Survey, forestry and site-supply crews need to carry instruments and supplies to places that no vehicle reaches. They work in pairs from a van, on grass and gravel, in rain and dust. They need a battery-electric multirotor payload drone that two people can lift out, make ready with simple hand tools and fly along surveyed points. Their payload units already exist. Each has four M4 screws on a 30 mm square, and up to three hang in a row.

We expect to sell 120 a year. The maker is a general light-engineering firm with machining, sheet, tube, composite, finishing and electronics work in house or nearby. It has the usual suppliers of castings, mouldings, printed parts and catalogue components.

| Need | Target or limit |
|---|---|
| Payload | 15 kg in all |
| Room for payload units | 280 mm high, 240 mm wide |
| Flight time with full payload | 15 min or more |
| Lift on nearly empty batteries, full payload | 1.4 times take-off weight or more |
| Battery fault in flight, full payload | Controlled landing at once |
| Mass with batteries, without payload | 32 kg or less |
| Span over the blades in flight | 2.6 m or less |
| Size in the van, blades fitted | 1.5 × 0.9 × 0.6 m or less |
| Sideways push at any rotor in handling | 100 N without damage |
| Battery change | By hand, without tools |
| Wiring fault on the ground | No single fault starts a motor |
| Position over a surveyed point | Within 0.1 m |
| Weather | IP54 for all electrics |
| Cost to build | €9,000 or less |

# The design

## What 43 kg in the air asks for

I plan for 28 kg ready to fly. With 15 kg of payload the take-off weight is 43 × 9.81 = 422 N. The lift target then asks for 590 N on tired batteries.

| Rotor layout, 787 mm (31 inch) blades | Result | Verdict |
|---|---|---|
| Four single rotors | 4 × 127 N = 508 N, 1.2 times the weight even on full batteries | Too weak |
| Eight in a flat ring, tips just touching | 787 / sin 22.5° + 787 = 2.84 m across | Too wide |
| Four coaxial pairs | 2.29 m across; 127 + 95 N a pair | Chosen |

The lower rotor gives up thrust because it works in the upper one's wash, so its pitch is 15 inches against 13. The thrusts are blade estimates.

A pair hovers at 105 N. Through a disc of 0.486 m² the air moves at 9.4 m/s, so four pairs need 3.95 kW at best. At an assumed 68 % overall efficiency that is 5.8 kW, or 65 A from each of two 44.4 V packs. With 85 % of 22 Ah usable, they last 17 minutes. Blades of 26 inches would need 1.19 times the power and miss the 15 minutes.

The rotor axes stand on a 1,500 mm diagonal. In plan the discs then pass 63 mm outside the deck's corners, so the deck stays out of the wash.

## Getting 2.3 m into a van

The arms must fold. Folded downward, a rotor axis would hang 445 − 290 = 155 mm above the ground, too low for 393 mm of blade along the arm. With the blades turned level instead, the craft would be about 1.1 m wide, against 0.9 allowed. So the arms swing sideways on upright pivots.

If they folded in mirrored pairs along the deck, two rotor axes would lie only 118 mm apart, with blades at the same height. Instead all four turn the same way through 124°. Two lie along the sides and two across the ends, and neighbouring axes stay at least 570 mm apart. The folded craft measures 1,360 × 780 × 526 mm with its blades along the arms.

## A hinge that full thrust must not open

At full speed an arm lifts 127 + 95 = 222 N, 290 mm outside the joint. That is 64 N m. The arm with its rotors weighs about 2.8 kg, mostly at the rotor axis, and takes off about 7, so the joint sees 57 N m.

An M5 lock screw lies along the arm, opposite the pivot. At 5 N m it pulls about 4.4 kN. The upper rim of the joint lies 16 mm above it, so the joint tips open only at 4.4 kN × 16 mm = 70 N m. But a screw's pull scatters by about a quarter even with a torque wrench, and 3.3 kN × 16 mm = 53 N m is less than 57. A larger lock screw or a taller joint is therefore to be worked out. The joint's lower edge may lose pressure earlier, so its stiffness is to be tested.

Four disc springs squeeze the pivot's knuckle with 2 kN. On dry bronze this brakes the arm with about 5 N m, or 17 N at the motors, so it stays where it is left.

A folded arm lies against a rest, a short 15 × 30 mm tube with a plastic cap, welded to the strut beside it. The hinge alone would stop the arm with a lever of only 6 mm. A push of 100 N at the motor would then put (29 − 5) N m / 6 mm = 4 kN on a 2.9 mm web of the fork. The rest stands 80 mm from the pivot and takes 24 N m / 80 mm = 300 N. It would have to give 1.3 mm before the fork was touched. It lies level with the arm, between the heights of the blades and above the packs.

Fork and tongue are milled from 7075. They are bonded and bolted over the tubes, because welding would soften the tube at its joint. Crush sleeves let the M3 bolts clamp without denting it.

## Tube or carbon

Carbon tube of the same section would save about 0.65 of the 1.6 kg in arms and stubs, 1.5 % of take-off mass. A moulded shell would need tools for only 120 craft a year. The cost aim decides for stock 6061 tube, sawn and TIG welded in a flat jig.

- **Arms:** 30 × 30 × 2 mm. Where a stub leaves the deck, 222 N × 457 mm = 101 N m, or 52 MPa. At the plugs' slot further in, the same moment would give 85. Beside a weld 6061 keeps about 110 MPa.
- **Payload spine:** 30 × 20 × 1.5 mm. Its most stressed section is at the 20 × 10 cable slot in the middle. With packs and all the payload on the middle mount at 2.1 g, the spine alone would see 77 MPa.
- **Struts:** one on each side of every stub turns a sideways push into tension and compression.
- **Skids:** splayed legs put them 564 mm apart. The payload face is 321 mm above the ground.

## Motors, one pulled and one pushed

Full speed takes about 4.5 N m from a motor with a 6 N m peak. Hover takes 4.5 × (2,900 / 4,200)² = 2.1 N m against 3 rated. Direct drive therefore needs no gearing.

The winding gives 125 rpm a volt. With 100, four rotors on one pack at 3.3 V a cell would lift less than 380 N against 422. At 125, 4.5 N m takes about 60 A. An assumed 0.09 Ω from pack to winding then costs 5.4 V, which leaves (39.6 − 5.4) × 125 = 4,275 rpm, enough for full speed.

The controllers allow no more than 4,200 rpm on fuller packs. At the motors' peak a pair could lift 222 × 6 / 4.5 = 296 N, and the 79 N m at the joint would open it. That peak also takes 84 A, and four motors could draw 4 × 84 = 336 A from a pack that gives 300 A at most. So the controllers hold each motor's supply to 67 A, or 268 A a pack, which still covers the 60 A at full speed. To carry 422 N on one pack, a motor gives up to 4.1 N m and makes (4.1 / 3)² = 1.9 times its rated heat. How long motors and controllers stand that is to be tested.

Rain and dust blow through the open motors, so the windings are cast in resin. That adds about 40 g to each.

I buy wound stators and magnet rings, and make the carriers, caps and shafts. At 960 motors a year, turned housings are reasonable, and they bolt straight to the arm's saddles. Complete bought motors remain an alternative.

The upper rotor pulls its shaft out of the bearings and the lower one pushes it in. An end screw clamps both inner rings and a spacer against the shaft's shoulder with 2 kN, far above 127 N of thrust.

## Two batteries that never meet

Each pack feeds one rotor on every arm through its own power board and four 80 A fuses. If one pack fails, a balanced four-rotor craft is left.

A changeover switch at the tail works two channels. At run it enables the controllers' gate supply. The flight controller gives throttle only after it has seen run live and stop dead for 30 s. In flight a controller holds its own supply while it has valid throttle, so a broken switch lead stops no motor.

Whoever sets the switch stands between the tail rotors. A timer on each controller's board therefore keeps the gate supply off, too, until run has been live for 30 s. On the ground a stop by radio, or a lost radio link by itself, makes the flight controller cut the throttle and end its signal. After a second without signal each controller drops its gate supply, and a latch keeps it off until the switch has been at stop.

In each stub the arm's six wires are wound round an elastic cord. The coil gives 50 mm where folding takes about 41. Printed liners keep the wires off the tube ends.

The satellite receiver is a dual-frequency RTK unit. The cover over its antenna is polycarbonate, since metal would hide the sky.

## What each family is made of

| Pieces | Material | Process and what it asks |
|---|---|---|
| Frame tubes | 6061-T6 | Sawn, drilled, welded, powder coated; closed tubes need a vent |
| Gussets | 6061-T6 | Laser cut; blunt toes for the weld |
| Floor panels, shelves, lids | 5052-H32 | Laser cut, bent where flanged |
| Hinge halves | 7075-T6 | Milled; pocket corners suit the cutter |
| Saddles, controller cases | 6061-T6 | Milled |
| Stator carriers, rotor caps | 6061-T6 | Turned, then windows milled |
| Shafts, pivots | Stainless 420 | Turned, hardened, ground |
| Power boxes, battery guides, switch guard | PA12 | Powder printed; no moulds to repay |
| Seals | EPDM, foam | Cut from sheet |
| Propellers, packs, bearings, plugs, avionics | Various | Bought |

## Building it and keeping it flying

1. Weld the deck flat, turn it over, add tray and legs, then coat.
2. Cap the rests, rivet in floor panels and battery shelves; fit power boxes and avionics.
3. Build each motor and controller on the bench, then each complete arm.
4. Bolt on the forks, draw the wires through the stubs, hang the arms and plug them in.
5. Test without propellers. Fit propellers and packs last.

A pack slides out sideways once its strap and plug are undone. An arm comes off once its lock, pivot, wiring cord, cable ties and plugs are undone.

## Against the brief

The plug seals, sprung feet, firmer hinge lock, ledges on the rests and stop switch worked from outside the discs, all asked for below, are not yet in the model that follows, and all five hold up its release.

| Target | Verdict |
|---|---|
| 15 kg payload | Static strength of the tubes in flight met by calculation: about 85 MPa in the stub and 77 in the spine, against 110 beside a weld. Fatigue at welds and slot corners isn't shown, and is to be worked out before release. Hinge missed when its lock pulls a quarter less: it holds 53 N m against 57, and needs a firmer lock. Hinge stiffness to be tested |
| Payload room | Met: 321 mm high, 275 mm wide between the knee braces. Three mounts in a row each take four M4 screws on a 30 mm square |
| 15 min | To be tested; estimate 17 |
| Lift 1.4 | To be tested; estimate 4 × 222 / 422 = 2.1 at 3.3 V a cell |
| Battery fault | To be tested; estimate up to 460 N against 422 at 4,200 rpm, which the motors reach down to 3.3 V a cell. Little lift is to spare and the sprung feet will add weight, so the landing is to be tested on one nearly empty pack too |
| 32 kg | To be weighed; estimate 28, of which 25.8 are drawn and 2.2 allowed for wires, parts on the boards and coating |
| 2.6 m span | Met: 2.29 m |
| Van size | Met: 1.36 × 0.78 × 0.53 m, blades tied |
| 100 N push | Arms locked open: met by calculation, 29 N m at the hinge, where the lock holds 4.4 kN × 43.5 mm = 191. Arms folded: met by calculation; a rest takes 300 N, and the strut behind it sees about 15 MPa |
| Battery change | Met: strap and plug only |
| Wiring fault | To be tested on the finished circuit, with its timers and latches |
| 0.1 m position | To be tested |
| IP54 | Boxes, controllers, packs and motors to be tested, the motors for heat too; gaskets are squeezed by a fifth, lid foam by a third. Missed at the plugs outside boxes and controllers, which are not sealed. A seal that still lets the packs be changed by hand is to be worked out, and then tested |
| €9,000 | Not costed, which must be done before release; stock tube, printed plastics and no moulds serve it |

The model as it stands has these weak spots:

- On one pack a loaded craft has at most 9 % of lift to spare, and too little lift once that pack falls below about 3.1 V a cell, so it must land at once.
- The skids have no springs. With a rigid 15 kg load on hard ground, I estimate that the tray's welds stay elastic only up to 0.3 m/s. The last metre must be flown no faster. The skids need sprung feet for harder landings, above all on one pack; their travel is to be worked out, within the 600 − 526 = 74 mm of height left in the van.
- Loose blades can reach each other when folded, so the crew ties them to the arms.
- A folded arm is unlocked and hangs on its pivot alone, so nobody may lean on it. The rests need a ledge that carries it from below.
- The stop switch lies between the tail rotors. Running motors are stopped by radio before anyone approaches, and whoever has set the switch must walk clear within its 30 s. This hazard stays open until a way to work the switch from outside the discs is found.

design.py (build123d, millimetres) builds the pieces and their assembly, and ends with product, the parts list, where each made piece names the folder of its shop programs. Its other words: bodies: what moves as one, the first standing still; joins: how the copies of a body hold; joints: a tree, each at 0 in the pose drawn; stops: copies that meet at the end of a range; cables: drawn only; order: each copy with the way it comes from, and how far; show: about six seconds of the product at work; carries: the load of its use; yearly: how many are made in a year; spec: the ratings, loads, sizes and flows of such a product; drives: what moves each axis; tools: tool points with their payload; balances: it walks, flies, swims or balances. Part 1 of 4:

FILE: design.py
"""Coaxial eight-rotor payload drone: a welded tube frame on skids, with four folding arms."""
import math
from typing import NamedTuple

from build123d import *


ARM_TUBE = (30, 30, 2)
RAIL_TUBE = (30, 30, 1.5)
WEB_TUBE = (20, 30, 1.5)
BAY_TUBE = (15, 30, 1.5)
POST_TUBE = (20, 20, 1.5)
FLAT_TUBE = (20, 10, 1.5)
SLIM_TUBE = (10, 20, 1.5)
SPINE_TUBE = (30, 20, 1.5)
CROSS_TUBE = (13, 20, 1.5)
KNEE_TUBE = (13, 13, 1.5)
SKID_TUBE = (25, 25, 1.5)
VENT_D = 3  # lets the air out of closed tubes while they are welded

# Deck
ARM_Z = 445
ARM_HALF = ARM_TUBE[0] / 2
DECK_TOP, DECK_BOTTOM = ARM_Z + ARM_HALF, ARM_Z - ARM_HALF
HALF_L, HALF_W = 274, 152
ARM_ROOT_X, ARM_ANGLE = 172, 56  # the arm axes meet in pairs on the centre line
HINGE_S, MOTOR_X = 350, 290  # root to hinge, hinge to rotor axis
INNER_RAIL_Y = 56
BAY_HALF_W = INNER_RAIL_Y - WEB_TUBE[0] / 2
BAY_HALF_L = 52
TIE_X = 132
SIDE_STRUT_X, SIDE_STRUT_ANGLE = 160, 32
END_STRUT_Y, END_STRUT_ANGLE = 12, 71
REST_AT, REST_CAP, REST_PLAY = 80, (3, 8), 0.05  # a folded arm's rest: distance from the pivot; flange and bung of its cap
PULL_SLOT_X, PULL_SLOT = 157, (22, 10)  # the signal cables are drawn in through it
PORT_SLOT = (42, 16)  # from the flight controller into the inner rails
POWER_SLOT_S, POWER_SLOT, CORD_HOLE_S = 120, (56, 18), 80  # under the stub, for the drives' plugs and the elastic cord
EDGING_T, EDGING_LIP = 0.6, 2.5  # lines that slot
SIGNAL_HOLE_S, SIGNAL_HOLE_D = 58, 16  # from the inner rail into the stub
CHEVRON_L, CHEVRON_W, CHEVRON_RIVET_S = 48, 22, 34
SHEET_T = 1.5
GUSSET_T, GUSSET_L, GUSSET_H, GUSSET_TOE, GUSSET_WAIST = 4, 110, 65, 2, (49, 24)
END_PLATE, END_PLATE_R = (92, 42, 2), 12
BAY_FLOOR, BAY_DRAIN, BAY_SLOT, BAY_SLOT_Y = (120, 112), (46, 40), (28, 8), 41.5
COVER_T, COVER_HALF, COVER_EAR_R, COVER_BLEND, COVER_SCREW = 2, (54, 49), 7, 10, (53, 51)
COVER_SLOT, COVER_SLOT_ANGLE = (20, 3), 50
COVER_SLOTS = [(14, 12), (25, 12), (36, 12), (41, 30)]

# Tray
TRAY_BOTTOM = 327
TRAY_TOP = TRAY_BOTTOM + FLAT_TUBE[1]
POST_X, POST_Y = HALF_L - POST_TUBE[0] / 2, HALF_W - POST_TUBE[0] / 2
BAY_X, BAY_Y = HALF_L - POST_TUBE[0], HALF_W - POST_TUBE[0]  # inner faces of the posts
SPINE_HALF, SPINE_TOP = SPINE_TUBE[0] / 2, TRAY_TOP + SPINE_TUBE[1]
DIAGONAL_ANGLE = 33
PANEL_L, PANEL_W, PANEL_FLANGE, PANEL_T = 248, 129, 18, 2
PANEL_X = (BAY_X + SLIM_TUBE[0] / 2) / 2
PANEL_SLOT, PANEL_PITCH, PANEL_COUNT, PANEL_GRID_Y = (18, 7), (13, 22), (18, 5), 61
PANEL_RIVET_X, PANEL_RIVET_Y, PANEL_RIVET_Z = 95, 123, 13
PANEL_NOTCH = (4, 6, 17)  # clear of the weld beads: width, and length at the spine and at the rim
BAR_Z, BAR_L, BAR_H, BAR_T = 372, 544, 22, 4

# Landing gear; "down" is measured along the leg from the tray
LEG_SPLAY = 25
DRAIN_RISE = 12  # of the hole that lets rain out of a leg
CROSS_BRACE_Y, CROSS_BRACE_ANGLE = 22, 42
LONG_KNEE_DOWN, LONG_KNEE_ANGLE = 92, 24.5
SHORT_KNEE_DOWN, SHORT_KNEE_ANGLE = 185, 56
FOOT_BRACE_DOWN, FOOT_BRACE_ANGLE = 258, 30
SKID_Y, SKID_HALF_L, TIP_L, TIP_ANGLE = 282, 331, 60, 45
SKID_DRAIN_X, SKID_DRAIN_D = 310, 6  # under both heels; they let out the rain that the open tips catch

# Battery bays and payload mounts
PACK, PACK_R, PACK_X, PACK_Y = (198, 144, 62), 5, 111.5, 12  # a pack may be 2 larger or smaller each way
PACK_BACK, PACK_FRONT = PACK_Y - PACK[1] / 2, PACK_Y + PACK[1] / 2
SHELF_T, SHELF_L, SHELF_LIP, SHELF_RIVET_X = 2, 207, 16, (-24, 0, 24)  # a riveter reaches these between bay wall and stubs
PACK_PAD, PACK_PAD_Z = (180, 10, 2), 8  # on the lip; the strap draws the pack onto it, so that it can't creep sideways
SHELF_Y, SHELF_TOP = PACK_BACK - PACK_PAD[2] - SHELF_T, SPINE_TOP + SHELF_T
WALL, WALL_R = (426, 70, 1.5), 3  # closes both bays on the side of the bar, from the shelves up to the deck
RUNNER, FENCE, FENCE_PLAY = (21.5, 2.5), (4, 9.5), 2  # width and height of a guide's two parts; the fences stand 202 apart
GUIDE_END, GUIDE_FOOT_T, GUIDE_RAMP, GUIDE_FLARE = 150, 4, (12, 8), 2.5
GUIDE_RIVET_X, GUIDE_RIVET_Y, GUIDE_RIVET_SUNK = -8, (-45, 65), 0.8  # the heads lie below the face on which a pack slides
STRAP_W, STRAP_T, STRAP_PLAY, STRAP_PILE = 15, 1.5, 0.5, 0.4  # hooks and loops stand between two layers
STRAP_Z, STRAP_RING, STRAP_FOLDS = FENCE[1] + STRAP_PLAY, (9, 2.5), (20, 70)  # between the ring's bars, its wire; sewn and free end
STRAP_PIN = (4, 24, 0.5, 0.75, 0.5)  # ISO 13337: diameter, length, wall, taper, slot
POST_AT, POST_LUG = 68, (12, 4)  # where a strap's pin stands; length of the lug behind it, and height of its bridge
PACK_PLUG, PACK_PIN_PITCH, PACK_NOSE = (12, 24, 22), 12, (9, 21, 11)
PACK_SOCKET_Y, PACK_SOCKET_Z, PACK_SOCKET_L, PACK_FLANGE, PACK_SCREW_Y = 117, 19, 19.5, (30, 2.5), 11
SOCKET_WALL, TAPPING_D, TAPPING_PILOT = (32, 35, 8), 2.9, 2.2
BUTTRESS_TOE, BUTTRESS_T = 30, 9  # under a pack's socket; screwed to the rim, it takes the push and pull on the plug
FOOT_BOSS, FOOT_PILOT_DEPTH = (9, 14), 12  # for that screw
RISER_SLOT = (20, 10)  # the avionics' cables rise between the packs; narrow, as the spine carries the payload here
MOUNT_X, MOUNT, MOUNT_R, MOUNT_CHANNEL, MOUNT_REBATE, MOUNT_RECESS_D = 150, (64, 40, 16), 4, (22, 10.5), (37, 3.5), 9.5
MOUNT_SCREW_X, MOUNT_BORE_D, MOUNT_BORE_DEPTH, PAYLOAD_PATTERN = 25, 8, 4, (30, 30)  # payload face: four M4 on a 30 mm square

# Power boxes and avionics
BOX, BOX_X, BOX_WALL, BOX_R = (57, 104, 19), 242.5, 2, 6
LID = (58, 124, 2)
BOX_Z = DECK_BOTTOM - LID[2] - BOX[2]
BOX_SCREW, BOSS_D, BOSS_L = (-4.5, 56.5), 8, 6
INSERT, INSERT_HOLE_DEPTH = (3, 4, 4), 5  # thread, outside, length
PLATE_SCREW, PLATE_DROP, PLATE_GAP = (41, 9.5), 10, 2  # the end plate's middle lies so far below its screws
FOAM_T, FOAM_GAP = 3, 2  # free, and between the faces that squeeze it
BOX_LAND, FLOOR_SEAL = 4, (48.5, 46, 2)
PDB, PDB_RISE, PDB_SCREW, PDB_HOLE, BOARD_T = (48, 86), 6, (20, 39), 3.2, 1.6
PDB_OUT_X, PDB_FAR_Y, PDB_NEAR_Y = 15, 5.75, 17.25  # leads to the drives at the other end, and at this one
PDB_PACK_X, PDB_LOW_X = (-19, -9), 21.8  # where the pack's leads and the flight controller's supply leave the board
XT60, XT60_PITCH, XT60_NOSE, XT60_SOCKET_L, XT60_COLLAR = (15.8, 8.2, 22), 7.2, (13.6, 6, 7.5), 14, (18.8, 2)
CLIP_X, CLIP_Y, CLIP_DROP = (PDB_OUT_X, -18.5), 31.5, 12  # sockets under a box, fed by its own pack and by the other
CLIP_T, CLIP_BARB, CLIP_PLAY, CLIP_RIB = 1.5, (0.6, 2), 0.15, (2, 7)
SWITCH_RIM, SWITCH_CUT, SWITCH_DEPTH, SWITCH_TILT = (15, 10.5, 1.5), (13.5, 8.5), 10.5, 11
SWITCH_TAB, SWITCH_TAB_X = (0.8, 2.8, 6), (-5, 0, 5)  # stop, common, run
GUARD_L, GUARD_WALL, GUARD_RECESS, GUARD_PLAY = 12, 1.5, 3, 0.2  # the switch lies sunk in the tail end of the spine
PACK_VOLTS, RATED_AMPS = 44.4, 40  # for each drive
FC, DAMPER, DAMPER_AT = (39, 54, 17), (10, 4), (13, 20)
GNSS, RADIO, SIDE_UNIT_X, PATCH = (28, 44, 14), (28, 44, 14), 36, (38, 38, 8)
SIGNAL_PLUG, SIGNAL_NOSE, COAX_PLUG, COAX_NOSE = (7.5, 4.5, 5), (6.5, 3.5, 4), (3.5, 5), (2.4, 4)
SUPPLY_PLUG, SUPPLY_NOSE = (10, 5.5, SIGNAL_PLUG[2]), (9, 4.5, 5)  # one pole carries all the avionics' current
PORT_X, PORT_Z = (4.5, 13.5), (4.5, 12.5)  # sockets in both ends of the flight controller
ANTENNA, ANTENNA_X, ANTENNA_LEAD_X, ANTENNA_HOLE_D = (60, 22, 12), -75, -55, 5  # under the spine, where it sees the ground
COMPASS, COMPASS_DOWN = (24, 16, 7), 135  # on a tail leg, 0.2 m from the nearest pack
GROMMET, SUPPLY_HOLE_X, COMPASS_HOLE_X = (12, 8, 16, 2), 242, -205  # hole, bore, flange, its thickness

# Hinge, about the middle of its joint face; x runs outward along the arm
SOCKET = ARM_TUBE[0] + 0.3  # the tube's tolerance, and a bed of epoxy
SOCKET_R, SOCKET_RELIEF_AT, SOCKET_RELIEF_D = 4.1, 13.6, 5  # corner reliefs
HINGE_HALF_W, HINGE_HALF_H, TUBE_GAP = 18, 17.5, 0.5
FOLD = 180 - ARM_ANGLE  # all four arms fold the same way round: two along the sides of the deck, and two across its ends
PIN_Y, PIN_D, LUG_R, LUG_FLAT, LUG_HALF_H, KNUCKLE_H = 22.5, 6, 6, 17.1, 14.5, 17
LOCK_Y, LOCK_BOSS_Y = -21, -26.5
FORK_L, FORK_SLOT_X, FORK_SLOT_Z, FORK_NOTCH_X, FORK_BOLT_X = 30, 6.1, (-9.5, 9.6), -9, -20
FORK_WINDOW_X, FORK_WINDOW, FORK_END_NOTCH = -14, (16, 24), (4, 24)
TONGUE_L, TONGUE_RELIEF, TONGUE_NOTCH_X, TONGUE_BOLT_X = 32, (6.5, 14), 11, 22.5
TONGUE_WINDOW_X, TONGUE_WINDOW = 18, (18, 24)
NOTCH_H, NOTCH_FLARE, HINGE_BOLT_Z, HINGE_BOLT_D, POCKET_R = 14, 5.5, 10.3, 3, 4.2
BUSH_OD, BUSH_L, BUSH_FLANGE = 8, 8, (12, 1)
# Four disc springs draw the pivot's shoulder onto the knuckle, and the knuckle onto the lower lug, with 2 kN. On dry bronze
# that brakes the arm with about 5 N m, or 17 N at its motors, wherever it stands; the pivot's screw takes up wear
PIN_PLAY, PIVOT_SHOULDER_D, PIVOT_HEAD, PIVOT_FLAT, PIVOT_FLOAT, PIVOT_SHORT = 0.04, 8, (11, 1.2), 4.45, 0.3, 0.5
PIVOT_HOOK_PLAY, PIVOT_NOTCH_R = 0.15, 0.2  # a notch in the head hooks round the corner of the fork's wall
PIVOT_TAP_DEPTH, PIVOT_DRILL_DEPTH = 9, 11
DISC, DISC_CONE, DISC_SQUEEZE, DISCS, DISC_SEAT_D = (10, 4.2, 0.6), 0.25, 0.19, 4, 10.5
LOCK_THREAD, LOCK_L, LOCK_TIP_L, LOCK_WAIST_D, LOCK_KEEPER_L = 5, 18, 6.5, 3.8, 3.5
LOCK_INSERT, LOCK_SUNK = (8, 8), 0.4  # outer thread, length; it lies so far below the joint face
SLEEVE, SLEEVE_PLAY = (6, 4.2, SOCKET - 0.05), 0.1  # bonded through the tube, so that a bolt clamps solid metal
HINGE_SLEEVE = (5, 3.2, SLEEVE[2])
LINER, LINER_PROUD = (25.6, 8), 0.4  # keeps the wires off the tube's edge and away from the joint faces
LINER_EYE, LINER_EYE_Y, LINER_R = (16.6, 14), 2.2, 1.5

# Arm and motor mount
ARM_OVERHANG = 21
SADDLE, SADDLE_T, SADDLE_CHEEK_L, SADDLE_GAP, SADDLE_BOLT = 38, 4, 28, 0.25, (8, 7.5)
SADDLE_PILOT, SADDLE_HOLE_D = (21.9, 1), 16
EAR_Y, EAR_W = 41, 14  # a lug for accessories
MOTOR_SCREW = (12, 9)  # four M4 on a 30 mm circle

# Motor
MOTOR_D = 97
FOOT_D, BASE_D, BASE_Z = 38, 96, (3, 6)
BASE_WINDOW, SPOKE_W, SPOKES, WINDOW_R = (33, 44.5), 8, 6, 3.2
STATOR_STEP_D, STATOR_ID, STATOR_OD, STATOR_Z, GLUE_GAP = 63, 60, 87, (13, 31), 0.05
SLOTS, YOKE_D, TOOTH_W, SHOE = 36, 66, 3, (1.2, 5.8)
COIL, COIL_R = (7.5, 5.2, 24), 37.8
POLES, MAGNET, RING_ID, RING_Z = 42, (2.5, 5.2, 20), 93, (7, 37)
TOWER_D, TOWER_TOP, COOLING_HOLE_R, COOLING_HOLE_D = 27, 38, 21.5, 11
# Each bonded rotor is spun on its own journal and balanced in two planes to ISO 21940 G2.5, 2 g mm at 4200 rpm. The putty lies inside
# the ring's skirt below the magnets, and inside the cap's spigot, where turning presses it home
BEARING, BEARING_SPLIT_D = (10, 22, 6), 13.8  # 6900-2RS
# The outer rings are pressed in by themselves. The shaft then slides in by hand, and its screw clamps both inner rings and the spacer with
# 2 kN, none of it through the balls: the spacer matches the carrier's shoulders within 0.02, and the bearings have 0.07 of end play
BEARING_SEAT_D, JOURNAL_D = BEARING[1] - 0.01, BEARING[0] - 0.01  # K7 and g6
SPACER_D, SPACER_BORE, SPACER_COLLAR, SPACER_LEAD_IN = 13, 10.1, (18, 3), 0.3
SHAFT_CAP_T, SHAFT_SHORT, SHAFT_TAP_DEPTH, SHAFT_DRILL_DEPTH = 3, 0.5, 10.5, 13
BEARING_Z, SHOULDER_D = (3, TOWER_TOP - BEARING[2]), 19
MOTOR_TAP_DEPTH, MOTOR_DRILL_DEPTH = 9.5, 12
CAP_SPIGOT_Z, CAP_SPIGOT_ID, CAP_RIM_Z, CAP_INNER_Z = 33, 89, 38.5, (36, 40)
HUB_D, HUB_Z, MOTOR_H, CAP_WINDOW = 34, 49, 52, (20, 43.5)
SHAFT_SEAT_D, SHAFT_PRESS, SHAFT_HEAD, HEAD_BORE_D, PILOT_D = 13, 0.04, (15.5, 2.5), 16, 9.95
PROP_D, PROP_HUB, PROP_BORE, PROP_PCD = 787, (38, 7), 10, 23
CLAMP, CLAMP_BEVEL, CLAMP_BORE = (37, 3), 1.5, 10.2
AEROFOIL = [(1, 0.08), (0.7, 0.42), (0.35, 0.58), (0.08, 0.34), (0, 0), (0.08, -0.26), (0.35, -0.38), (0.7, -0.26), (1, -0.08)]
PROP_PITCH, CAMBER, STEEPEST = {"upper": 13, "lower": 15}, 0.035, 18  # inches; the lower blade works in the upper's wash
# Blade stations: radius, leading edge y, trailing edge y, height of the chord's middle, thickness, share of the pitch
BLADE = [(10, 14, -14, -0.25, 5, 0.05), (30, 17, -16, -0.5, 5.5, 0.2), (52, 19, -19, -0.5, 6, 0.75), (85, 20, -23, -0.5, 5.5, 1),
         (135, 20, -23, 0, 4.5, 1), (200, 20, -16, 1.5, 3.8, 1), (280, 20, -8, 2, 3, 1), (345, 20, -2, 2.5, 2.4, 1),
         (380, 20, 2, 2.5, 2, 1), (PROP_D / 2, 19, 3, -1, 1.8, 1)]

# Speed controller
ESC_X, ESC, ESC_R, ESC_WALL, ESC_ROOF_Z = 167.5, (87, 40, 27.5), 3, 2, 25.5
ESC_EAR, EAR_BLEND, ESC_BOLT = (110, 27, 3), 3.2, (49.5, 9.5)
ESC_SCREW_D, ESC_TAP_DEPTH, ESC_DRILL_DEPTH = 2.5, 5.1, 5.9
FINS, FIN_PITCH, FIN_GAP, FIN_H = 12, 7.4, 4.4, 3.5
ESC_BOARD, ESC_BOARD_Z, ESC_SCREW_X, ESC_SCREW_Y, ESC_BOSS = (82, 35), 20.5, (-8, 27), 14, 5  # the board touches four bosses only
THERMAL_PAD = (27, 34, 0.8)
ESC_SLEEVE, GASKET_T, GASKET_GAP, GASKET_ROOM = (5, 3.2, ARM_TUBE[1]), 1.5, 1.2, 0.2
CAPACITOR_X, CAPACITOR_Y, CAPACITOR_WINDOW = (-33.9, -20.5), (-11, 0, 11), (25, 33)
WIRE_HOLE_X, WIRE_HOLE_D, ESC_POWER_Y = -8, 19, 5  # in the arm; a drive's plugs pass through it
WIRE_SLOT, WIRE_BUSH_PLAY = (16, 6), 0.2  # in the base, for the wires alone: the gasket is bonded down 3.7 mm wide or more all round it
MR60, MR60_R, MR60_NOSE, MR60_SOCKET_L, MR60_PITCH, MR60_PIN = (20, 8, 12.5), 2, (17.6, 5.6, 7), 12, 6.5, (34.5, 3.1)
LEAD_SEAL_W, LEAD_SQUEEZE, PHASE_PITCH = 1.8, 0.3, 4.4
LAMP_AT, LAMP_D = (35, 15), 3

# Fasteners
EDGE, NECK_R, REAM = 0.5, 0.3, 0.2  # lead-in chamfers; radius under the shoulders of pins; what a drill leaves for the reamer
CLEAR = {2.5: 2.7, 3: 3.4, 4: 4.5, 5: 5.5}
BUTTON_HEAD = {2.5: (4.7, 1.4, 1.5), 3: (5.7, 1.65, 2), 4: (7.6, 2.2, 2.5)}  # diameter, height, key
CAP_HEAD = {3: (5.5, 2.5), 5: (8.5, 4)}  # diameter, key
SUNK_HEAD = {3: (6.72, 2), 4: (8.96, 2.5)}  # diameter, key
NUT = {3: (5.5, 2.4)}  # across flats, height
LOCK_NUT = {3: (5.5, 2.4, 4), 4: (7, 3.2, 5)}  # across flats, hexagon, height
RIVET_NUT = {3: (5, 8, 0.8, 8.2, 3.7, 3.7), 4: (6, 9, 1, 10, 4.5, 4.7)}  # hole, head, head height, body, thread, neck
RIVET_D, RIVET_HOLE, RIVET_SINK = 3.2, 3.3, 5.8
BOLT_D = 4
PITCH = {2.5: 0.45, 3: 0.5, 4: 0.7, 5: 0.8, 8: 1.25}

# Cables
# Plus and minus in the frame of a plug and its socket, alike on every one: an XT60 has plus at its flat end, and minus at its bevel
XT60_POLES, PACK_POLES = [(x, 0) for x in (-XT60_PITCH / 2, XT60_PITCH / 2)], [(0, y) for y in (-PACK_PIN_PITCH / 2, PACK_PIN_PITCH / 2)]
PACK_WIRE, POWER_WIRE, PHASE_WIRE, SIGNAL_WIRE, DATA_WIRE, SWITCH_WIRE, COAX, CORD = 6.5, 4.5, 3.3, 3, 2.5, 1.4, 1.8, 3
BEND, WIRE_GRIP = 3.1, 0.85  # least radius of a bend, in diameters; holes in seals are cut to this share of their wires
# In each stub the arm's six wires are wound loosely round an elastic cord. The coil gives 50 mm or more, where the fold takes 41,
# and the cord draws them back as the arm opens. Half a turn more on the right changes the drives over between the packs
COIL_S, COIL_LEAD, COIL_RADIUS, COIL_TURNS = (160, 282), 6, 11.5, (2.5, 3)
HINGE_LANES = [(8, 0), (8, 3.9), (3.4, 3.9), (3.4, 0), (3.4, -3.9), (8, -3.9)]  # toward the pivot, and up
ARM_LANE_X, ARM_LANE_Y, ARM_LANE_Z, ARM_LANE_LOW = (-110, -75, -45), 4.5, (5.5, 10.3), (2.5, 1.8)  # from a controller's place on the arm
FAR_LANE_Y, FAR_LANE_Z, SPINE_LANE = (21, 27), (346.5, 341.5), (7, 347)  # beside the spine, and inside it
RISER_Z = (380, 415)  # the avionics' cables slant between these
RISER_LANE_Y, RISER_SPREAD_X = 2.5, 20  # they pass the spine's slot close together, and have spread to their lanes before its rivet nuts
PACK_LEAD_RISE, PACK_LEAD_DROP, PACK_LEAD_Y = 26, 5, (42, 32)  # a pack's leads: over its strap, the red under the diagonal, and inward

QUADRANTS = [(1, 1), (-1, 1), (-1, -1), (1, -1)]
UP, DOWN = (Align.CENTER, Align.CENTER, Align.MIN), (Align.CENTER, Align.CENTER, Align.MAX)
X, Y, Z = Vector(1, 0, 0), Vector(0, 1, 0), Vector(0, 0, 1)


def way(angle, first, second):
    """The direction that lies angle degrees from first toward second."""
    return first * math.cos(math.radians(angle)) + second * math.sin(math.radians(angle))


def corners(x, y):
    return [(sx * x, sy * y) for sx, sy in QUADRANTS]


# ---------------------------------------------------------------- the frame's tubes

class Member(NamedTuple):
    """A length of tube along its own x, from 0 to length; start and end are (mitre, bevel)."""
    section: tuple
    place: Plane
    length: float
    start: tuple
    end: tuple


def member(section, point, along, up, first, last):
    """The tube whose axis runs through point, cut to lie against two faces, each (point, normal)."""
    point = Vector(point)
    reach = [(Vector(at) - point).dot(normal) / along.dot(normal) for at, normal in (first, last)]
    place = Plane(point + along * reach[0], along, up)
    cuts = [tuple(math.degrees(math.atan(-normal.dot(side) / normal.dot(along))) for side in (place.y_dir, place.z_dir))
            for _, normal in (first, last)]
    return Member(section, place, reach[1] - reach[0], *cuts)


def across(section, point, along, up, face):
    """A tube that is symmetric about point, from face to its mirror image."""
    flip = lambda v: Vector(v) - along * 2 * Vector(v).dot(along)
    return member(section, point, along, up, (flip(face[0]), flip(face[1])), face)


def other_hand(tube):
    return tube._replace(start=(tube.start[0], -tube.start[1]), end=(tube.end[0], -tube.end[1]))


def level(z):
    return (0, 0, z), Z


ARM_ROOT = Vector(ARM_ROOT_X, 0, ARM_Z)
ARM_WAY, ARM_SIDE = way(ARM_ANGLE, X, Y), way(ARM_ANGLE + 90, X, Y)
STUB_INNER, STUB_OUTER = (ARM_ROOT + ARM_SIDE * ARM_HALF, ARM_SIDE), (ARM_ROOT - ARM_SIDE * ARM_HALF, ARM_SIDE)
RAIL_INNER_Y = HALF_W - RAIL_TUBE[0]
END_RAIL_X = HALF_L - RAIL_TUBE[0] / 2
LEG_TOP, LEG_DOWN, LEG_OUT = Vector(BAY_X, HALF_W, TRAY_BOTTOM), way(LEG_SPLAY, -Z, Y), way(LEG_SPLAY, Y, Z)
LEG_INSIDE = (BAY_X, 0, 0), X
SKID_TOP = SKID_TUBE[1]


def strut(edge_point, angle, toward, first, last):
    """A corner strut whose outer face passes edge_point."""
    axis = Vector(*edge_point, ARM_Z) + way(angle + 90 * toward, X, Y) * WEB_TUBE[0] / 2
    return member(WEB_TUBE, axis, way(angle, X, Y), Z, first, last)


def knee(down, angle, last):
    """A brace flush with the leg's outer face; the edge that is farther from the corner it stiffens starts at down."""
    half = KNEE_TUBE[0] / 2
    edge = LEG_TOP + LEG_DOWN * down - LEG_OUT * half
    return member(KNEE_TUBE, edge + way(angle + math.copysign(90, angle), -X, -LEG_DOWN) * half,
                  way(angle, -X, -LEG_DOWN), LEG_OUT, LEG_INSIDE, last)


def fold_rest(edge_point, angle, turn):
    """From a corner strut's outer face to the folded arm, which lies along the side (turn 1) or across the end (turn -1)."""
    out = way(ARM_ANGLE + turn * (FOLD - 90), X, Y)
    pivot = ARM_ROOT + ARM_WAY * HINGE_S + ARM_SIDE * (turn * PIN_Y)
    tip = pivot + way(ARM_ANGLE + turn * FOLD, X, Y) * REST_AT + out * (PIN_Y - ARM_HALF - REST_PLAY - REST_CAP[0])
    return member(BAY_TUBE, tip, out, Z, ((*edge_point, 0), way(angle + 90, X, Y)), (tip, out))


STUB = member(ARM_TUBE, ARM_ROOT, ARM_WAY, Z, (ARM_ROOT, Y), (ARM_ROOT + ARM_WAY * (HINGE_S - TUBE_GAP), ARM_WAY))
OUTER_RAIL = across(RAIL_TUBE, (0, HALF_W - RAIL_TUBE[0] / 2, ARM_Z), X, Z, STUB_INNER)
INNER_RAIL = across(WEB_TUBE, (0, INNER_RAIL_Y, ARM_Z), X, Z, STUB_INNER)
END_RAIL = across(RAIL_TUBE, (END_RAIL_X, 0, ARM_Z), Y, Z, STUB_OUTER)
BAY_WALL = across(BAY_TUBE, (BAY_HALF_L + BAY_TUBE[0] / 2, 0, ARM_Z), Y, Z, ((0, BAY_HALF_W, 0), Y))
TIE_FROM = INNER_RAIL_Y + WEB_TUBE[0] / 2
TIE = member(WEB_TUBE, (TIE_X, (TIE_FROM + RAIL_INNER_Y) / 2, ARM_Z), ARM_WAY, Z, ((0, TIE_FROM, 0), Y), ((0, RAIL_INNER_Y, 0), Y))
SIDE_STRUT = strut((SIDE_STRUT_X, HALF_W), SIDE_STRUT_ANGLE, -1, ((0, HALF_W, 0), Y), STUB_INNER)
END_STRUT = strut((HALF_L, END_STRUT_Y), END_STRUT_ANGLE, 1, ((HALF_L, 0, 0), X), STUB_OUTER)
SIDE_REST = fold_rest((SIDE_STRUT_X, HALF_W), SIDE_STRUT_ANGLE, 1)
END_REST = fold_rest((HALF_L, END_STRUT_Y), END_STRUT_ANGLE, -1)
CORNER_POST = member(POST_TUBE, (POST_X, POST_Y, 0), Z, -X, level(TRAY_BOTTOM), level(DECK_BOTTOM))
MIDDLE_POST = member(FLAT_TUBE, (0, POST_Y, 0), Z, -X, level(TRAY_TOP), level(DECK_BOTTOM))
SIDE_RIM = across(FLAT_TUBE, (0, POST_Y, TRAY_TOP - FLAT_TUBE[1] / 2), X, Z, LEG_INSIDE)
CROSS_RIM = across(FLAT_TUBE, (0, 0, TRAY_TOP - FLAT_TUBE[1] / 2), Y, Z, ((0, BAY_Y, 0), Y))
SPINE = across(SPINE_TUBE, (0, 0, SPINE_TOP - SPINE_TUBE[1] / 2), X, Z, ((HALF_L, 0, 0), X))
DIAGONAL = member(SLIM_TUBE, Vector(POST_X, SPINE_HALF, TRAY_TOP) + way(DIAGONAL_ANGLE + 90, Y, Z) * SLIM_TUBE[0] / 2,
                  way(DIAGONAL_ANGLE, Y, Z), X, ((0, SPINE_HALF, 0), Y), ((0, BAY_Y, 0), Y))
LEG = member(POST_TUBE, LEG_TOP + (X - LEG_OUT) * POST_TUBE[0] / 2, LEG_DOWN, X, level(TRAY_BOTTOM), level(SKID_TOP))
CROSS_BRACE = member(CROSS_TUBE, Vector(POST_X, CROSS_BRACE_Y, TRAY_BOTTOM) + way(90 - CROSS_BRACE_ANGLE, Y, Z) * CROSS_TUBE[0] / 2,
                     way(-CROSS_BRACE_ANGLE, Y, Z), X, level(TRAY_BOTTOM), (LEG_TOP - LEG_OUT * POST_TUBE[0], LEG_OUT))
LONG_KNEE = knee(LONG_KNEE_DOWN, LONG_KNEE_ANGLE, level(TRAY_BOTTOM))
SHORT_KNEE = knee(SHORT_KNEE_DOWN, SHORT_KNEE_ANGLE, (LEG_TOP + LEG_DOWN * LONG_KNEE_DOWN, LONG_KNEE.place.y_dir))
FOOT_BRACE = knee(FOOT_BRACE_DOWN, -FOOT_BRACE_ANGLE, level(SKID_TOP))
SKID_HEEL = Vector(SKID_HALF_L, SKID_Y, 0)
SKID_MITRE = SKID_HEEL, way(TIP_ANGLE / 2, X, Z)
TIP_WAY = way(TIP_ANGLE, X, Z)
SKID = across(SKID_TUBE, (0, SKID_Y, SKID_TOP / 2), X, -Y, SKID_MITRE)
SKID_TIP = member(SKID_TUBE, SKID_HEEL + way(TIP_ANGLE + 90, X, Z) * SKID_TOP / 2, TIP_WAY, -Y, SKID_MITRE,
                  (SKID_HEEL + TIP_WAY * TIP_L, TIP_WAY))
ARM = member(ARM_TUBE, (0, 0, 0), X, Z, ((TUBE_GAP, 0, 0), X), ((MOTOR_X + ARM_OVERHANG, 0, 0), X))
LEG_INNER_SIDE = Y * round(LEG.place.y_dir.dot(-LEG_OUT))
GUSSET_AT = Vector(HALF_L, HALF_W, DECK_BOTTOM)  # on the post's outer corner


def cut_face(x, cut):
    return Plane((x, 0, 0), z_dir=(1, -math.tan(math.radians(cut[0])), -math.tan(math.radians(cut[1]))))


def sawn(tube):
    w, h, wall = tube.section
    spare = 100
    with BuildPart() as piece:
        with BuildSketch(Plane.YZ.offset(-spare)):
            Rectangle(w, h)
            Rectangle(w - 2 * wall, h - 2 * wall, mode=Mode.SUBTRACT)
        extrude(amount=tube.length + 2 * spare)
        split(bisect_by=cut_face(0, tube.start), keep=Keep.TOP)
        split(bisect_by=cut_face(tube.length, tube.end), keep=Keep.BOTTOM)
    return piece.part


def wall_of(tube, side):
    """The outer face of a tube's wall as a sketch plane; its x is the tube's."""
    w, h, _ = tube.section
    return Plane(side * (abs(side.Y) * w + abs(side.Z) * h) / 2, X, side)


def pierced(tube, holes=(), slots=()):
    """The tube with holes (side, x, across, d) and slots (side, x, length, width, corner radius), each through one wall."""
    with BuildPart() as piece:
        add(sawn(tube))
        for side, x, off, d in holes:
            with BuildSketch(wall_of(tube, side)):
                with Locations((x, off)):
                    Circle(d / 2)
            extrude(amount=-tube.section[2], mode=Mode.SUBTRACT)
        for side, x, length, width, r in slots:
            with BuildSketch(wall_of(tube, side)):
                with Locations((x, 0)):
                    SlotOverall(length, width) if 2 * r == width else RectangleRounded(length, width, r)
            extrude(amount=-tube.section[2], mode=Mode.SUBTRACT)
    return piece.part


def both(*values):
    return [sign * v for v in values for sign in (-1, 1)]


def vent(tube, side):
    return [(side, tube.length / 2, 0, VENT_D)]


FORK_BOLTS, TONGUE_BOLTS = ([(x, z) for z in both(HINGE_BOLT_Z)] for x in (FORK_BOLT_X, TONGUE_BOLT_X))
SADDLE_BOLTS = [(MOTOR_X + x, z) for x, z in corners(*SADDLE_BOLT)]
STUB_HINGE_HOLES = [(side, HINGE_S + x, z, HINGE_SLEEVE[0] + SLEEVE_PLAY) for side in (Y, -Y) for x, z in FORK_BOLTS]
STUB_HOLES = [(Z, CHEVRON_RIVET_S, 0, RIVET_HOLE), (Y, SIGNAL_HOLE_S, 0, SIGNAL_HOLE_D), (-Z, CORD_HOLE_S, 0, CORD + EDGE)]
STUB_SLOTS = [(-Z, POWER_SLOT_S, *POWER_SLOT, POCKET_R)]
INNER_RAIL_HOLES = [(Z, INNER_RAIL.length / 2 + x, COVER_SCREW[1] - INNER_RAIL_Y, RIVET_NUT[3][0]) for x in both(COVER_SCREW[0])]
INNER_RAIL_SLOTS = [(-Y, INNER_RAIL.length / 2, *PORT_SLOT, PORT_SLOT[1] / 2),
                    *[(-Y, INNER_RAIL.length / 2 + x, *PULL_SLOT, PULL_SLOT[1] / 2) for x in both(PULL_SLOT_X)]]
CORNER_POST_HOLES = [(Y, BAR_Z - TRAY_BOTTOM, 0, RIVET_NUT[3][0])]
MIDDLE_POST_HOLES = [(Y, BAR_Z - TRAY_TOP, 0, RIVET_NUT[3][0])]
PANEL_RIVETS = both(PANEL_X - PANEL_RIVET_X, PANEL_X + PANEL_RIVET_X)
MOUNT_NUTS = [x + dx for x in (-MOUNT_X, 0, MOUNT_X) for dx in both(MOUNT_SCREW_X)]
SIDE_RIM_HOLES = [(side, BAY_X + x, side.Z * (SPINE_HALF + PANEL_RIVET_Y - POST_Y), RIVET_HOLE) for side in (Z, -Z) for x in PANEL_RIVETS]
SIDE_RIM_VENT = vent(SIDE_RIM, -Z)
SHELF_RIVETS = [x + dx for x in (PACK_X, -PACK_X) for dx in SHELF_RIVET_X]
SPINE_RIVET_HOLES = [*[(side, HALF_L + x, side.Y * (SPINE_TUBE[1] / 2 - PANEL_RIVET_Z), RIVET_HOLE) for side in (Y, -Y)
                       for x in PANEL_RIVETS],
                     *[(Z, HALF_L + x, 0, RIVET_HOLE) for x in SHELF_RIVETS]]
SPINE_HOLES = [*[(-Z, HALF_L + x, 0, RIVET_NUT[4][0]) for x in MOUNT_NUTS], (-Z, HALF_L + ANTENNA_LEAD_X, 0, ANTENNA_HOLE_D),
               *[(Z, HALF_L + x, 0, GROMMET[0]) for x in both(SUPPLY_HOLE_X)], (-Z, HALF_L + COMPASS_HOLE_X, 0, GROMMET[0])]
LEG_HOLES = [(LEG_INNER_SIDE, LEG.length - DRAIN_RISE, 0, VENT_D)]
SKID_HOLES = [(-Y, SKID.length / 2 + x, 0, SKID_DRAIN_D) for x in both(SKID_DRAIN_X)]
SPINE_SLOTS = [(Z, HALF_L, *RISER_SLOT, POCKET_R)]
ARM_HOLES = [*[(side, x - TUBE_GAP, z, HINGE_SLEEVE[0] + SLEEVE_PLAY) for side in (Y, -Y) for x, z in TONGUE_BOLTS],
             *[(side, x - TUBE_GAP, z, SLEEVE[0] + SLEEVE_PLAY) for side in (Y, -Y) for x, z in SADDLE_BOLTS],
             *[(side, ESC_X + x - TUBE_GAP, y, ESC_SLEEVE[0] + SLEEVE_PLAY) for side in (Z, -Z) for x, y in corners(*ESC_BOLT)],
             *[(side, ESC_X + WIRE_HOLE_X - TUBE_GAP, 0, WIRE_HOLE_D) for side in (Z, -Z)]]


def make_stub():
    return pierced(STUB, STUB_HOLES + STUB_HINGE_HOLES, STUB_SLOTS)


def make_mirrored_stub():
    with BuildPart() as piece:
        add(mirror(make_stub(), Plane.XY, mode=Mode.PRIVATE))
    return piece.part


def make_outer_rail():
    return pierced(OUTER_RAIL, vent(OUTER_RAIL, -Z))


def make_inner_rail():
    return pierced(INNER_RAIL, INNER_RAIL_HOLES, INNER_RAIL_SLOTS)


def make_end_rail():
    return pierced(END_RAIL, vent(END_RAIL, Y))


def make_bay_wall():
    return pierced(BAY_WALL, vent(BAY_WALL, Y))


def make_deck_tie():
    return pierced(TIE, vent(TIE, -Y))


def make_side_strut():
    return pierced(SIDE_STRUT, vent(SIDE_STRUT, -Y))


def make_end_strut():
    return pierced(END_STRUT, vent(END_STRUT, Y))


def make_side_rest():
    return sawn(SIDE_REST)


def make_end_rest():
    return sawn(END_REST)


def make_corner_post():
    return pierced(CORNER_POST, CORNER_POST_HOLES)


def make_middle_post():
    return pierced(MIDDLE_POST, MIDDLE_POST_HOLES)


def make_side_rim():
    return pierced(SIDE_RIM, SIDE_RIM_VENT + SIDE_RIM_HOLES)


def make_cross_rim():
    return pierced(CROSS_RIM, vent(CROSS_RIM, -Z))


def make_spine():
    return pierced(SPINE, SPINE_HOLES + SPINE_RIVET_HOLES, SPINE_SLOTS)


def make_end_diagonal():
    return pierced(DIAGONAL, vent(DIAGONAL, -Y))


def make_leg():
    return pierced(LEG, LEG_HOLES)


def make_cross_brace():
    return pierced(CROSS_BRACE, vent(CROSS_BRACE, -Y))


def make_long_knee_left():
    return pierced(LONG_KNEE, vent(LONG_KNEE, Y))


def make_long_knee_right():
    with BuildPart() as piece:
        add(mirror(make_long_knee_left(), Plane.XY, mode=Mode.PRIVATE))
    return piece.part


def make_short_knee():
    return pierced(SHORT_KNEE, vent(SHORT_KNEE, Y))


def make_foot_brace_left():
    return pierced(FOOT_BRACE, vent(FOOT_BRACE, Y))


def make_foot_brace_right():
    with BuildPart() as piece:
        add(mirror(make_foot_brace_left(), Plane.XY, mode=Mode.PRIVATE))
    return piece.part


def make_skid():
    return pierced(SKID, SKID_HOLES)


def make_skid_tip():
    return sawn(SKID_TIP)


def make_arm_tube():
    return pierced(ARM, ARM_HOLES)


# ---------------------------------------------------------------- sheet pieces

def make_gusset():
    """x runs out along the stub and y down the post."""
    with BuildPart() as piece:
        with BuildSketch():
            with BuildLine():
                Polyline((GUSSET_L, GUSSET_TOE), (GUSSET_L, 0), (0, 0), (0, GUSSET_H), (GUSSET_TOE, GUSSET_H))
                ThreePointArc((GUSSET_TOE, GUSSET_H), GUSSET_WAIST, (GUSSET_L, GUSSET_TOE))
            make_face()
        extrude(amount=GUSSET_T)
    return piece.part


def folded(t, web, flange, width):
    """A right angle of sheet, bent at one thickness: the web runs along +y and the flange along +z from the outer corner."""
    with BuildPart() as piece:
        with BuildSketch(Plane.YZ) as section:
            Polygon((0, 0), (web, 0), (web, t), (t, t), (t, flange), (0, flange), align=None)
            fillet(section.vertices().sort_by_distance((t, t, 0))[0], t)
            fillet(section.vertices().sort_by_distance((0, 0, 0))[0], 2 * t)
        extrude(amount=width / 2, both=True)
    return piece.part


def make_end_plate():
    """Shields a power box and the sockets under it."""
    with BuildPart() as piece:
        with BuildSketch() as flat:
            Rectangle(*END_PLATE[:2])
            fillet(flat.vertices().group_by(Axis.Y)[0], END_PLATE_R)
            fillet(flat.vertices().group_by(Axis.Y)[-1], 2)
            with Locations([(x, PLATE_DROP) for x in both(PLATE_SCREW[0])]):
                Circle(CLEAR[3] / 2, mode=Mode.SUBTRACT)
        extrude(amount=END_PLATE[2])
    return piece.part


def make_box_lid():
    """Welded under the end rail; the power box hangs from it."""
    with BuildPart() as piece:
        with BuildSketch():
            RectangleRounded(*LID[:2], BOX_R)
            with Locations([(BOX_SCREW[0], y) for y in both(BOX_SCREW[1])]):
                Circle(CLEAR[3] / 2, mode=Mode.SUBTRACT)
        extrude(amount=LID[2])
    return piece.part


def make_bay_floor():
    with BuildPart() as piece:
        with BuildSketch():
            RectangleRounded(*BAY_FLOOR, 3)
            with Locations([(0, y) for y in both(BAY_SLOT_Y)]):
                SlotOverall(*BAY_SLOT, mode=Mode.SUBTRACT)
            with Locations(corners(*BAY_DRAIN)):
                Circle(VENT_D / 2, mode=Mode.SUBTRACT)
        extrude(amount=SHEET_T)
    return piece.part


def make_floor_panel():
    with BuildPart() as piece:
        add(folded(PANEL_T, PANEL_W, PANEL_FLANGE, PANEL_L))
        with BuildSketch():
            with Locations((0, PANEL_GRID_Y)):
                with GridLocations(*PANEL_PITCH, *PANEL_COUNT):
                    SlotOverall(*PANEL_SLOT, rotation=90)
            with Locations([(x, PANEL_RIVET_Y) for x in both(PANEL_RIVET_X)]):
                Circle(RIVET_HOLE / 2)
        extrude(amount=PANEL_T, mode=Mode.SUBTRACT)
        with BuildSketch(Plane.XZ):
            with Locations([(x, PANEL_RIVET_Z) for x in both(PANEL_RIVET_X)]):
                Circle(RIVET_HOLE / 2)
        extrude(amount=-PANEL_T, mode=Mode.SUBTRACT)
        with BuildSketch():
            for y, length in zip((0, PANEL_W), PANEL_NOTCH[1:]):
                with Locations([(x, y) for x in both(PANEL_L / 2)]):
                    RectangleRounded(2 * PANEL_NOTCH[0], 2 * length, PANEL_T)
        extrude(amount=PANEL_FLANGE, mode=Mode.SUBTRACT)
    return piece.part


SHELF_SINKS = [(x, -SHELF_Y) for x in SHELF_RIVET_X]


def make_battery_shelf():
    """Carries the two guides of one pack, which slides in from the open side up to the lip."""
    with BuildPart() as piece:
        add(folded(SHELF_T, PACK_FRONT - SHELF_Y, SHELF_LIP, SHELF_L))
        with Locations([(x, y, SHELF_T) for x, y in SHELF_SINKS]):
            CounterSinkHole(RIVET_HOLE / 2, RIVET_SINK / 2, counter_sink_angle=90)
        with Locations([(x, y - SHELF_Y, SHELF_T) for x in both(PACK[0] / 2 + GUIDE_RIVET_X) for y in GUIDE_RIVET_Y]):
            Hole(RIVET_HOLE / 2)
    return piece.part


def make_battery_wall():
    """Bonded to the lips of both shelves, which it ties together; it keeps rain and grit from the packs' backs and the rising cables."""
    with BuildPart() as piece:
        with BuildSketch():
            RectangleRounded(*WALL[:2], WALL_R)
        extrude(amount=WALL[2])
    return piece.part


def make_side_bar():
    with BuildPart() as piece:
        with BuildSketch():
            RectangleRounded(BAR_L, BAR_H, 2)
        extrude(amount=BAR_T)
        with Locations([(x, 0, BAR_T) for x in (-POST_X, 0, POST_X)]):
            CounterSinkHole(CLEAR[3] / 2, SUNK_HEAD[3][0] / 2, counter_sink_angle=90)
    return piece.part


def make_chevron():
    """Splices two stubs where they meet."""
    half, apex = CHEVRON_W / 2, CHEVRON_W / 2 / ARM_WAY.Y
    tip = [ARM_WAY * CHEVRON_L + ARM_SIDE * side for side in (-half, half)]
    with BuildPart() as piece:
        with BuildSketch() as flat:
            Polygon((apex, 0), *[(p.X, p.Y) for p in tip], (-apex, 0), *[(p.X, -p.Y) for p in tip[::-1]], align=None)
            fillet(flat.vertices(), 2)
            with Locations([(ARM_WAY.X * CHEVRON_RIVET_S, y) for y in both(ARM_WAY.Y * CHEVRON_RIVET_S)]):
                Circle(RIVET_HOLE / 2, mode=Mode.SUBTRACT)
        extrude(amount=SHEET_T)
    return piece.part


def make_centre_cover():
    """Plastic, so that the satellite antenna under it sees the sky."""
    with BuildPart() as piece:
        with BuildSketch() as flat:
            Rectangle(2 * COVER_HALF[0], 2 * COVER_HALF[1])
            with Locations(corners(*COVER_SCREW)):
                Circle(COVER_EAR_R)
            fillet(flat.vertices().filter_by(lambda v: abs(v.X) <= COVER_HALF[0] + 0.01 and abs(v.Y) <= COVER_HALF[1] + 0.01), COVER_BLEND)
            with Locations(corners(*COVER_SCREW)):
                Circle(CLEAR[3] / 2, mode=Mode.SUBTRACT)
            for sx, sy in QUADRANTS:
                with Locations([(sx * x, sy * y) for x, y in COVER_SLOTS]):
                    SlotOverall(*COVER_SLOT, rotation=sx * sy * COVER_SLOT_ANGLE, mode=Mode.SUBTRACT)
        extrude(amount=COVER_T)
    return piece.part


def make_payload_mount():
    """Bears on the spine at z = 0, over the heads of its rivet nuts; channel and rebate clear the cross rim and its welds."""
    with BuildPart() as piece:
        with BuildSketch():
            RectangleRounded(*MOUNT[:2], MOUNT_R)
        extrude(amount=-MOUNT[2])
        for width, depth in (MOUNT_CHANNEL, MOUNT_REBATE):
            Box(width, MOUNT[1], depth, align=DOWN, mode=Mode.SUBTRACT)
        with Locations([(x, 0) for x in both(MOUNT_SCREW_X)]):
            Hole(MOUNT_RECESS_D / 2, RIVET_NUT[4][2])
        with Locations(Plane((0, 0, -MOUNT[2]), X, -Z)):
            with Locations([(x, 0) for x in both(MOUNT_SCREW_X)]):
                CounterBoreHole(CLEAR[4] / 2, MOUNT_BORE_D / 2, MOUNT_BORE_DEPTH)
            with GridLocations(*PAYLOAD_PATTERN, 2, 2):
                Hole(BOLT_D / 2)
    return piece.part

# ---------------------------------------------------------------- hinge and motor mount

def socket_section():
    with BuildSketch() as section:
        Rectangle(SOCKET, SOCKET)
        with Locations(corners(SOCKET_RELIEF_AT, SOCKET_RELIEF_AT)):
            Circle(SOCKET_RELIEF_D / 2)
    return section.sketch


def lead_in(mouth):
    """The chamfer round the mouth of a socket; the plane looks into it."""
    with BuildPart() as funnel:
        with BuildSketch(mouth):
            RectangleRounded(SOCKET + 2 * EDGE, SOCKET + 2 * EDGE, SOCKET_R + EDGE)
        extrude(amount=EDGE, taper=45)
    return funnel.part


def side_cuts(root, end, bolts):
    """The notch that leaves two fingers on each side of a hinge half, flared at their ends, and the bolt holes in them."""
    flank = [(root, NOTCH_H / 2), (end - math.copysign(NOTCH_FLARE, end), NOTCH_H / 2), (end, NOTCH_H / 2 + NOTCH_FLARE)]
    with BuildSketch() as cuts:
        Polygon(*flank, *[(x, -z) for x, z in flank[::-1]], align=None)
        with Locations(bolts):
            Circle(CLEAR[HINGE_BOLT_D] / 2)
    return Plane.XZ * cuts.sketch


def fork_sleeve_plan(lower=False):
    """The part that lies round the tube; below, its wall makes room for the disc springs."""
    with BuildSketch() as plan:
        Rectangle(FORK_L, 2 * HINGE_HALF_W, align=(Align.MAX, Align.CENTER))
        with Locations((FORK_END_NOTCH[0] - FORK_L, 0)):
            RectangleRounded(FORK_L, FORK_END_NOTCH[1], POCKET_R, align=(Align.MAX, Align.CENTER), mode=Mode.SUBTRACT)
        if lower:
            with Locations((0, PIN_Y)):
                Circle(DISC_SEAT_D / 2, mode=Mode.SUBTRACT)
    return plan.sketch


def fork_plan():
    """With the pivot's lugs and the lock's boss."""
    with BuildSketch() as plan:
        add(fork_sleeve_plan())
        Polygon((FORK_NOTCH_X, LOCK_BOSS_Y), (0, LOCK_BOSS_Y), (0, PIN_Y + LUG_R), (FORK_NOTCH_X, PIN_Y + LUG_R), align=None)
        fillet([plan.vertices().sort_by_distance((FORK_NOTCH_X, y))[0] for y in both(HINGE_HALF_W)], POCKET_R)
        with Locations((0, PIN_Y)):
            Circle(LUG_R)
        Rectangle(LUG_R, 2 * LUG_FLAT, align=(Align.MIN, Align.CENTER), mode=Mode.SUBTRACT)
    return plan.sketch


def make_hinge_fork():
    """The frame's half of the hinge: the pivot is at +y, the lock's insert at -y. The side wall keeps the pivot's head from turning."""
    with BuildPart() as piece:
        extrude(fork_plan(), amount=LUG_HALF_H, both=True)
        extrude(fork_sleeve_plan(), amount=HINGE_HALF_H)
        extrude(fork_sleeve_plan(lower=True), amount=-HINGE_HALF_H)
        extrude(Plane.YZ * socket_section(), amount=-FORK_L, mode=Mode.SUBTRACT)
        add(lead_in(Plane((-FORK_L, 0, 0), Y, X)), mode=Mode.SUBTRACT)
        with BuildSketch():
            with Locations((FORK_WINDOW_X, 0)):
                RectangleRounded(*FORK_WINDOW, POCKET_R)
        extrude(amount=HINGE_HALF_H, both=True, mode=Mode.SUBTRACT)
        extrude(side_cuts(FORK_NOTCH_X, -FORK_L, FORK_BOLTS), amount=PIN_Y + LUG_R, both=True, mode=Mode.SUBTRACT)
        with Locations((-FORK_SLOT_X, 0, FORK_SLOT_Z[0])):
            Box(FORK_L, PIN_Y + LUG_R, FORK_SLOT_Z[1] - FORK_SLOT_Z[0], align=Align.MIN, mode=Mode.SUBTRACT)
        with Locations((0, PIN_Y, LUG_HALF_H)):
            Hole(PIN_D / 2)
            Cylinder(PIVOT_SHOULDER_D / 2, LUG_HALF_H, align=DOWN, mode=Mode.SUBTRACT)
            Cone(PIVOT_SHOULDER_D / 2, (PIVOT_SHOULDER_D + EDGE) / 2, EDGE / 2, align=DOWN, mode=Mode.SUBTRACT)
        with Locations(Plane((0, LOCK_Y, 0), Y, X)):
            Hole(LOCK_INSERT[0] / 2)
    return piece.part


def tongue_sleeve_plan(ear=False):
    """The part that lies round the tube, cut back where the fork's lugs pass; the ear at -y takes the lock screw."""
    with BuildSketch() as plan:
        Rectangle(TONGUE_L, 2 * HINGE_HALF_W, align=(Align.MIN, Align.CENTER))
        with Locations(TONGUE_RELIEF):
            RectangleRounded(TONGUE_L, TONGUE_L, POCKET_R, align=(Align.MAX, Align.MIN), mode=Mode.SUBTRACT)
        if ear:
            Rectangle(TONGUE_NOTCH_X, -LOCK_BOSS_Y, align=(Align.MIN, Align.MAX))
            fillet(plan.vertices().sort_by_distance((TONGUE_NOTCH_X, -HINGE_HALF_W))[0], POCKET_R)
    return plan.sketch


def tongue_plan():
    """The knuckle at +y runs out in a flat, which stays just clear of the fork when the arm is folded."""
    stop = way(180 - FOLD, X, Y)
    foot = (LUG_R + (PIN_Y - HINGE_HALF_W) * stop.Y) / stop.X
    with BuildSketch() as plan:
        add(tongue_sleeve_plan(ear=True))
        Polygon((0, 0), (foot, 0), (foot, HINGE_HALF_W), (LUG_R * stop.X, PIN_Y + LUG_R * stop.Y), (0, PIN_Y), align=None)
        fillet(plan.vertices().sort_by_distance((foot, HINGE_HALF_W))[0], POCKET_R)
        with Locations((0, PIN_Y)):
            Circle(LUG_R)
        Rectangle(LUG_R, 2 * LUG_FLAT, align=(Align.MAX, Align.CENTER), mode=Mode.SUBTRACT)
    return plan.sketch


def make_hinge_tongue():
    """The arm's half of the hinge."""
    with BuildPart() as piece:
        extrude(tongue_plan(), amount=KNUCKLE_H / 2, both=True)
        extrude(tongue_sleeve_plan(ear=True), amount=LUG_HALF_H, both=True)
        extrude(tongue_sleeve_plan(), amount=HINGE_HALF_H, both=True)
        extrude(Plane.YZ * socket_section(), amount=TONGUE_L, mode=Mode.SUBTRACT)
        add(lead_in(Plane((TONGUE_L, 0, 0), Y, -X)), mode=Mode.SUBTRACT)
        with BuildSketch():
            with Locations((TONGUE_WINDOW_X, 0)):
                RectangleRounded(*TONGUE_WINDOW, POCKET_R)
        extrude(amount=HINGE_HALF_H, both=True, mode=Mode.SUBTRACT)
        extrude(side_cuts(TONGUE_NOTCH_X, TONGUE_L, TONGUE_BOLTS), amount=PIN_Y + LUG_R, both=True, mode=Mode.SUBTRACT)
        with Locations([Plane((0, PIN_Y, z), X, Z * z) for z in both(KNUCKLE_H / 2)]):
            CounterSinkHole(BUSH_OD / 2, BUSH_OD / 2 + EDGE, counter_sink_angle=90)
        with Locations(Plane((0, LOCK_Y, 0), Y, -X)):
            CounterBoreHole(LOCK_THREAD / 2, CLEAR[LOCK_THREAD] / 2, TONGUE_NOTCH_X - LOCK_KEEPER_L)
    return piece.part


def turned(*profile, rounded=None):
    """A solid of revolution about z, from its outline of (radius, z); one corner may be rounded."""
    with BuildPart() as piece:
        with BuildSketch(Plane.XZ) as outline:
            Polygon(*profile, align=None)
            if rounded:
                fillet(outline.vertices().sort_by_distance(rounded)[0], NECK_R)
        revolve(axis=Axis.Z)
    return piece.part


PIN_R, SHOULDER_R = (PIN_D - PIN_PLAY) / 2, (PIVOT_SHOULDER_D - PIN_PLAY) / 2
PIVOT_SHOULDER_Z, DISC_Z = KNUCKLE_H / 2 + BUSH_FLANGE[1], -LUG_HALF_H
PIVOT_END_Z, PIVOT_HEAD_Z = DISC_Z + PIVOT_SHORT, LUG_HALF_H + PIVOT_FLOAT
PIVOT_TOP = PIVOT_HEAD_Z + PIVOT_HEAD[1]


def make_pivot_pin():
    """Its shoulder slides in the upper lug and bears on the upper bush; its head floats over the lug.

    The notch in the head keeps it from turning either way. Its screw is set with threadlocker.
    """
    head_r = PIVOT_HEAD[0] / 2
    with BuildPart() as piece:
        add(turned((0, PIVOT_END_Z), (PIN_R - EDGE / 2, PIVOT_END_Z), (PIN_R, PIVOT_END_Z + EDGE / 2), (PIN_R, PIVOT_SHOULDER_Z),
                   (SHOULDER_R, PIVOT_SHOULDER_Z), (SHOULDER_R, PIVOT_HEAD_Z), (head_r, PIVOT_HEAD_Z), (head_r, PIVOT_TOP),
                   (0, PIVOT_TOP), rounded=(PIN_R, PIVOT_SHOULDER_Z)))
        with BuildSketch(Plane.XY.offset(PIVOT_HEAD_Z)):
            with Locations((-PIVOT_FLAT, -PIVOT_HOOK_PLAY)):
                RectangleRounded(head_r, head_r, PIVOT_NOTCH_R, align=(Align.MAX, Align.MIN))
        extrude(amount=PIVOT_HEAD[1], mode=Mode.SUBTRACT)
        with Locations((0, 0, PIVOT_END_Z)):
            Cylinder(BOLT_D / 2, PIVOT_TAP_DEPTH, align=UP, mode=Mode.SUBTRACT)
            Cylinder((BOLT_D - PITCH[BOLT_D]) / 2, PIVOT_DRILL_DEPTH, align=UP, mode=Mode.SUBTRACT)
    return piece.part


def make_disc_spring():
    """Drawn unloaded."""
    outer, inner, t = DISC[0] / 2, DISC[1] / 2, DISC[2]
    return turned((outer, 0), (outer, t), (inner, t + DISC_CONE), (inner, DISC_CONE))


def make_lock_screw():
    """A captive screw: only its tip is threaded."""
    (across_head, key), d, waist = CAP_HEAD[LOCK_THREAD], LOCK_THREAD, LOCK_WAIST_D / 2
    r, tip_end = across_head / 2, LOCK_TIP_L - LOCK_L
    return screw([(d / 2, tip_end), (waist, tip_end), (waist, 0), (r, 0), (r, 0.9 * d), (0.9 * r, d)], d, LOCK_L, key, d)


def make_lock_insert():
    return sleeve(LOCK_INSERT[0], LOCK_THREAD, LOCK_INSERT[1])
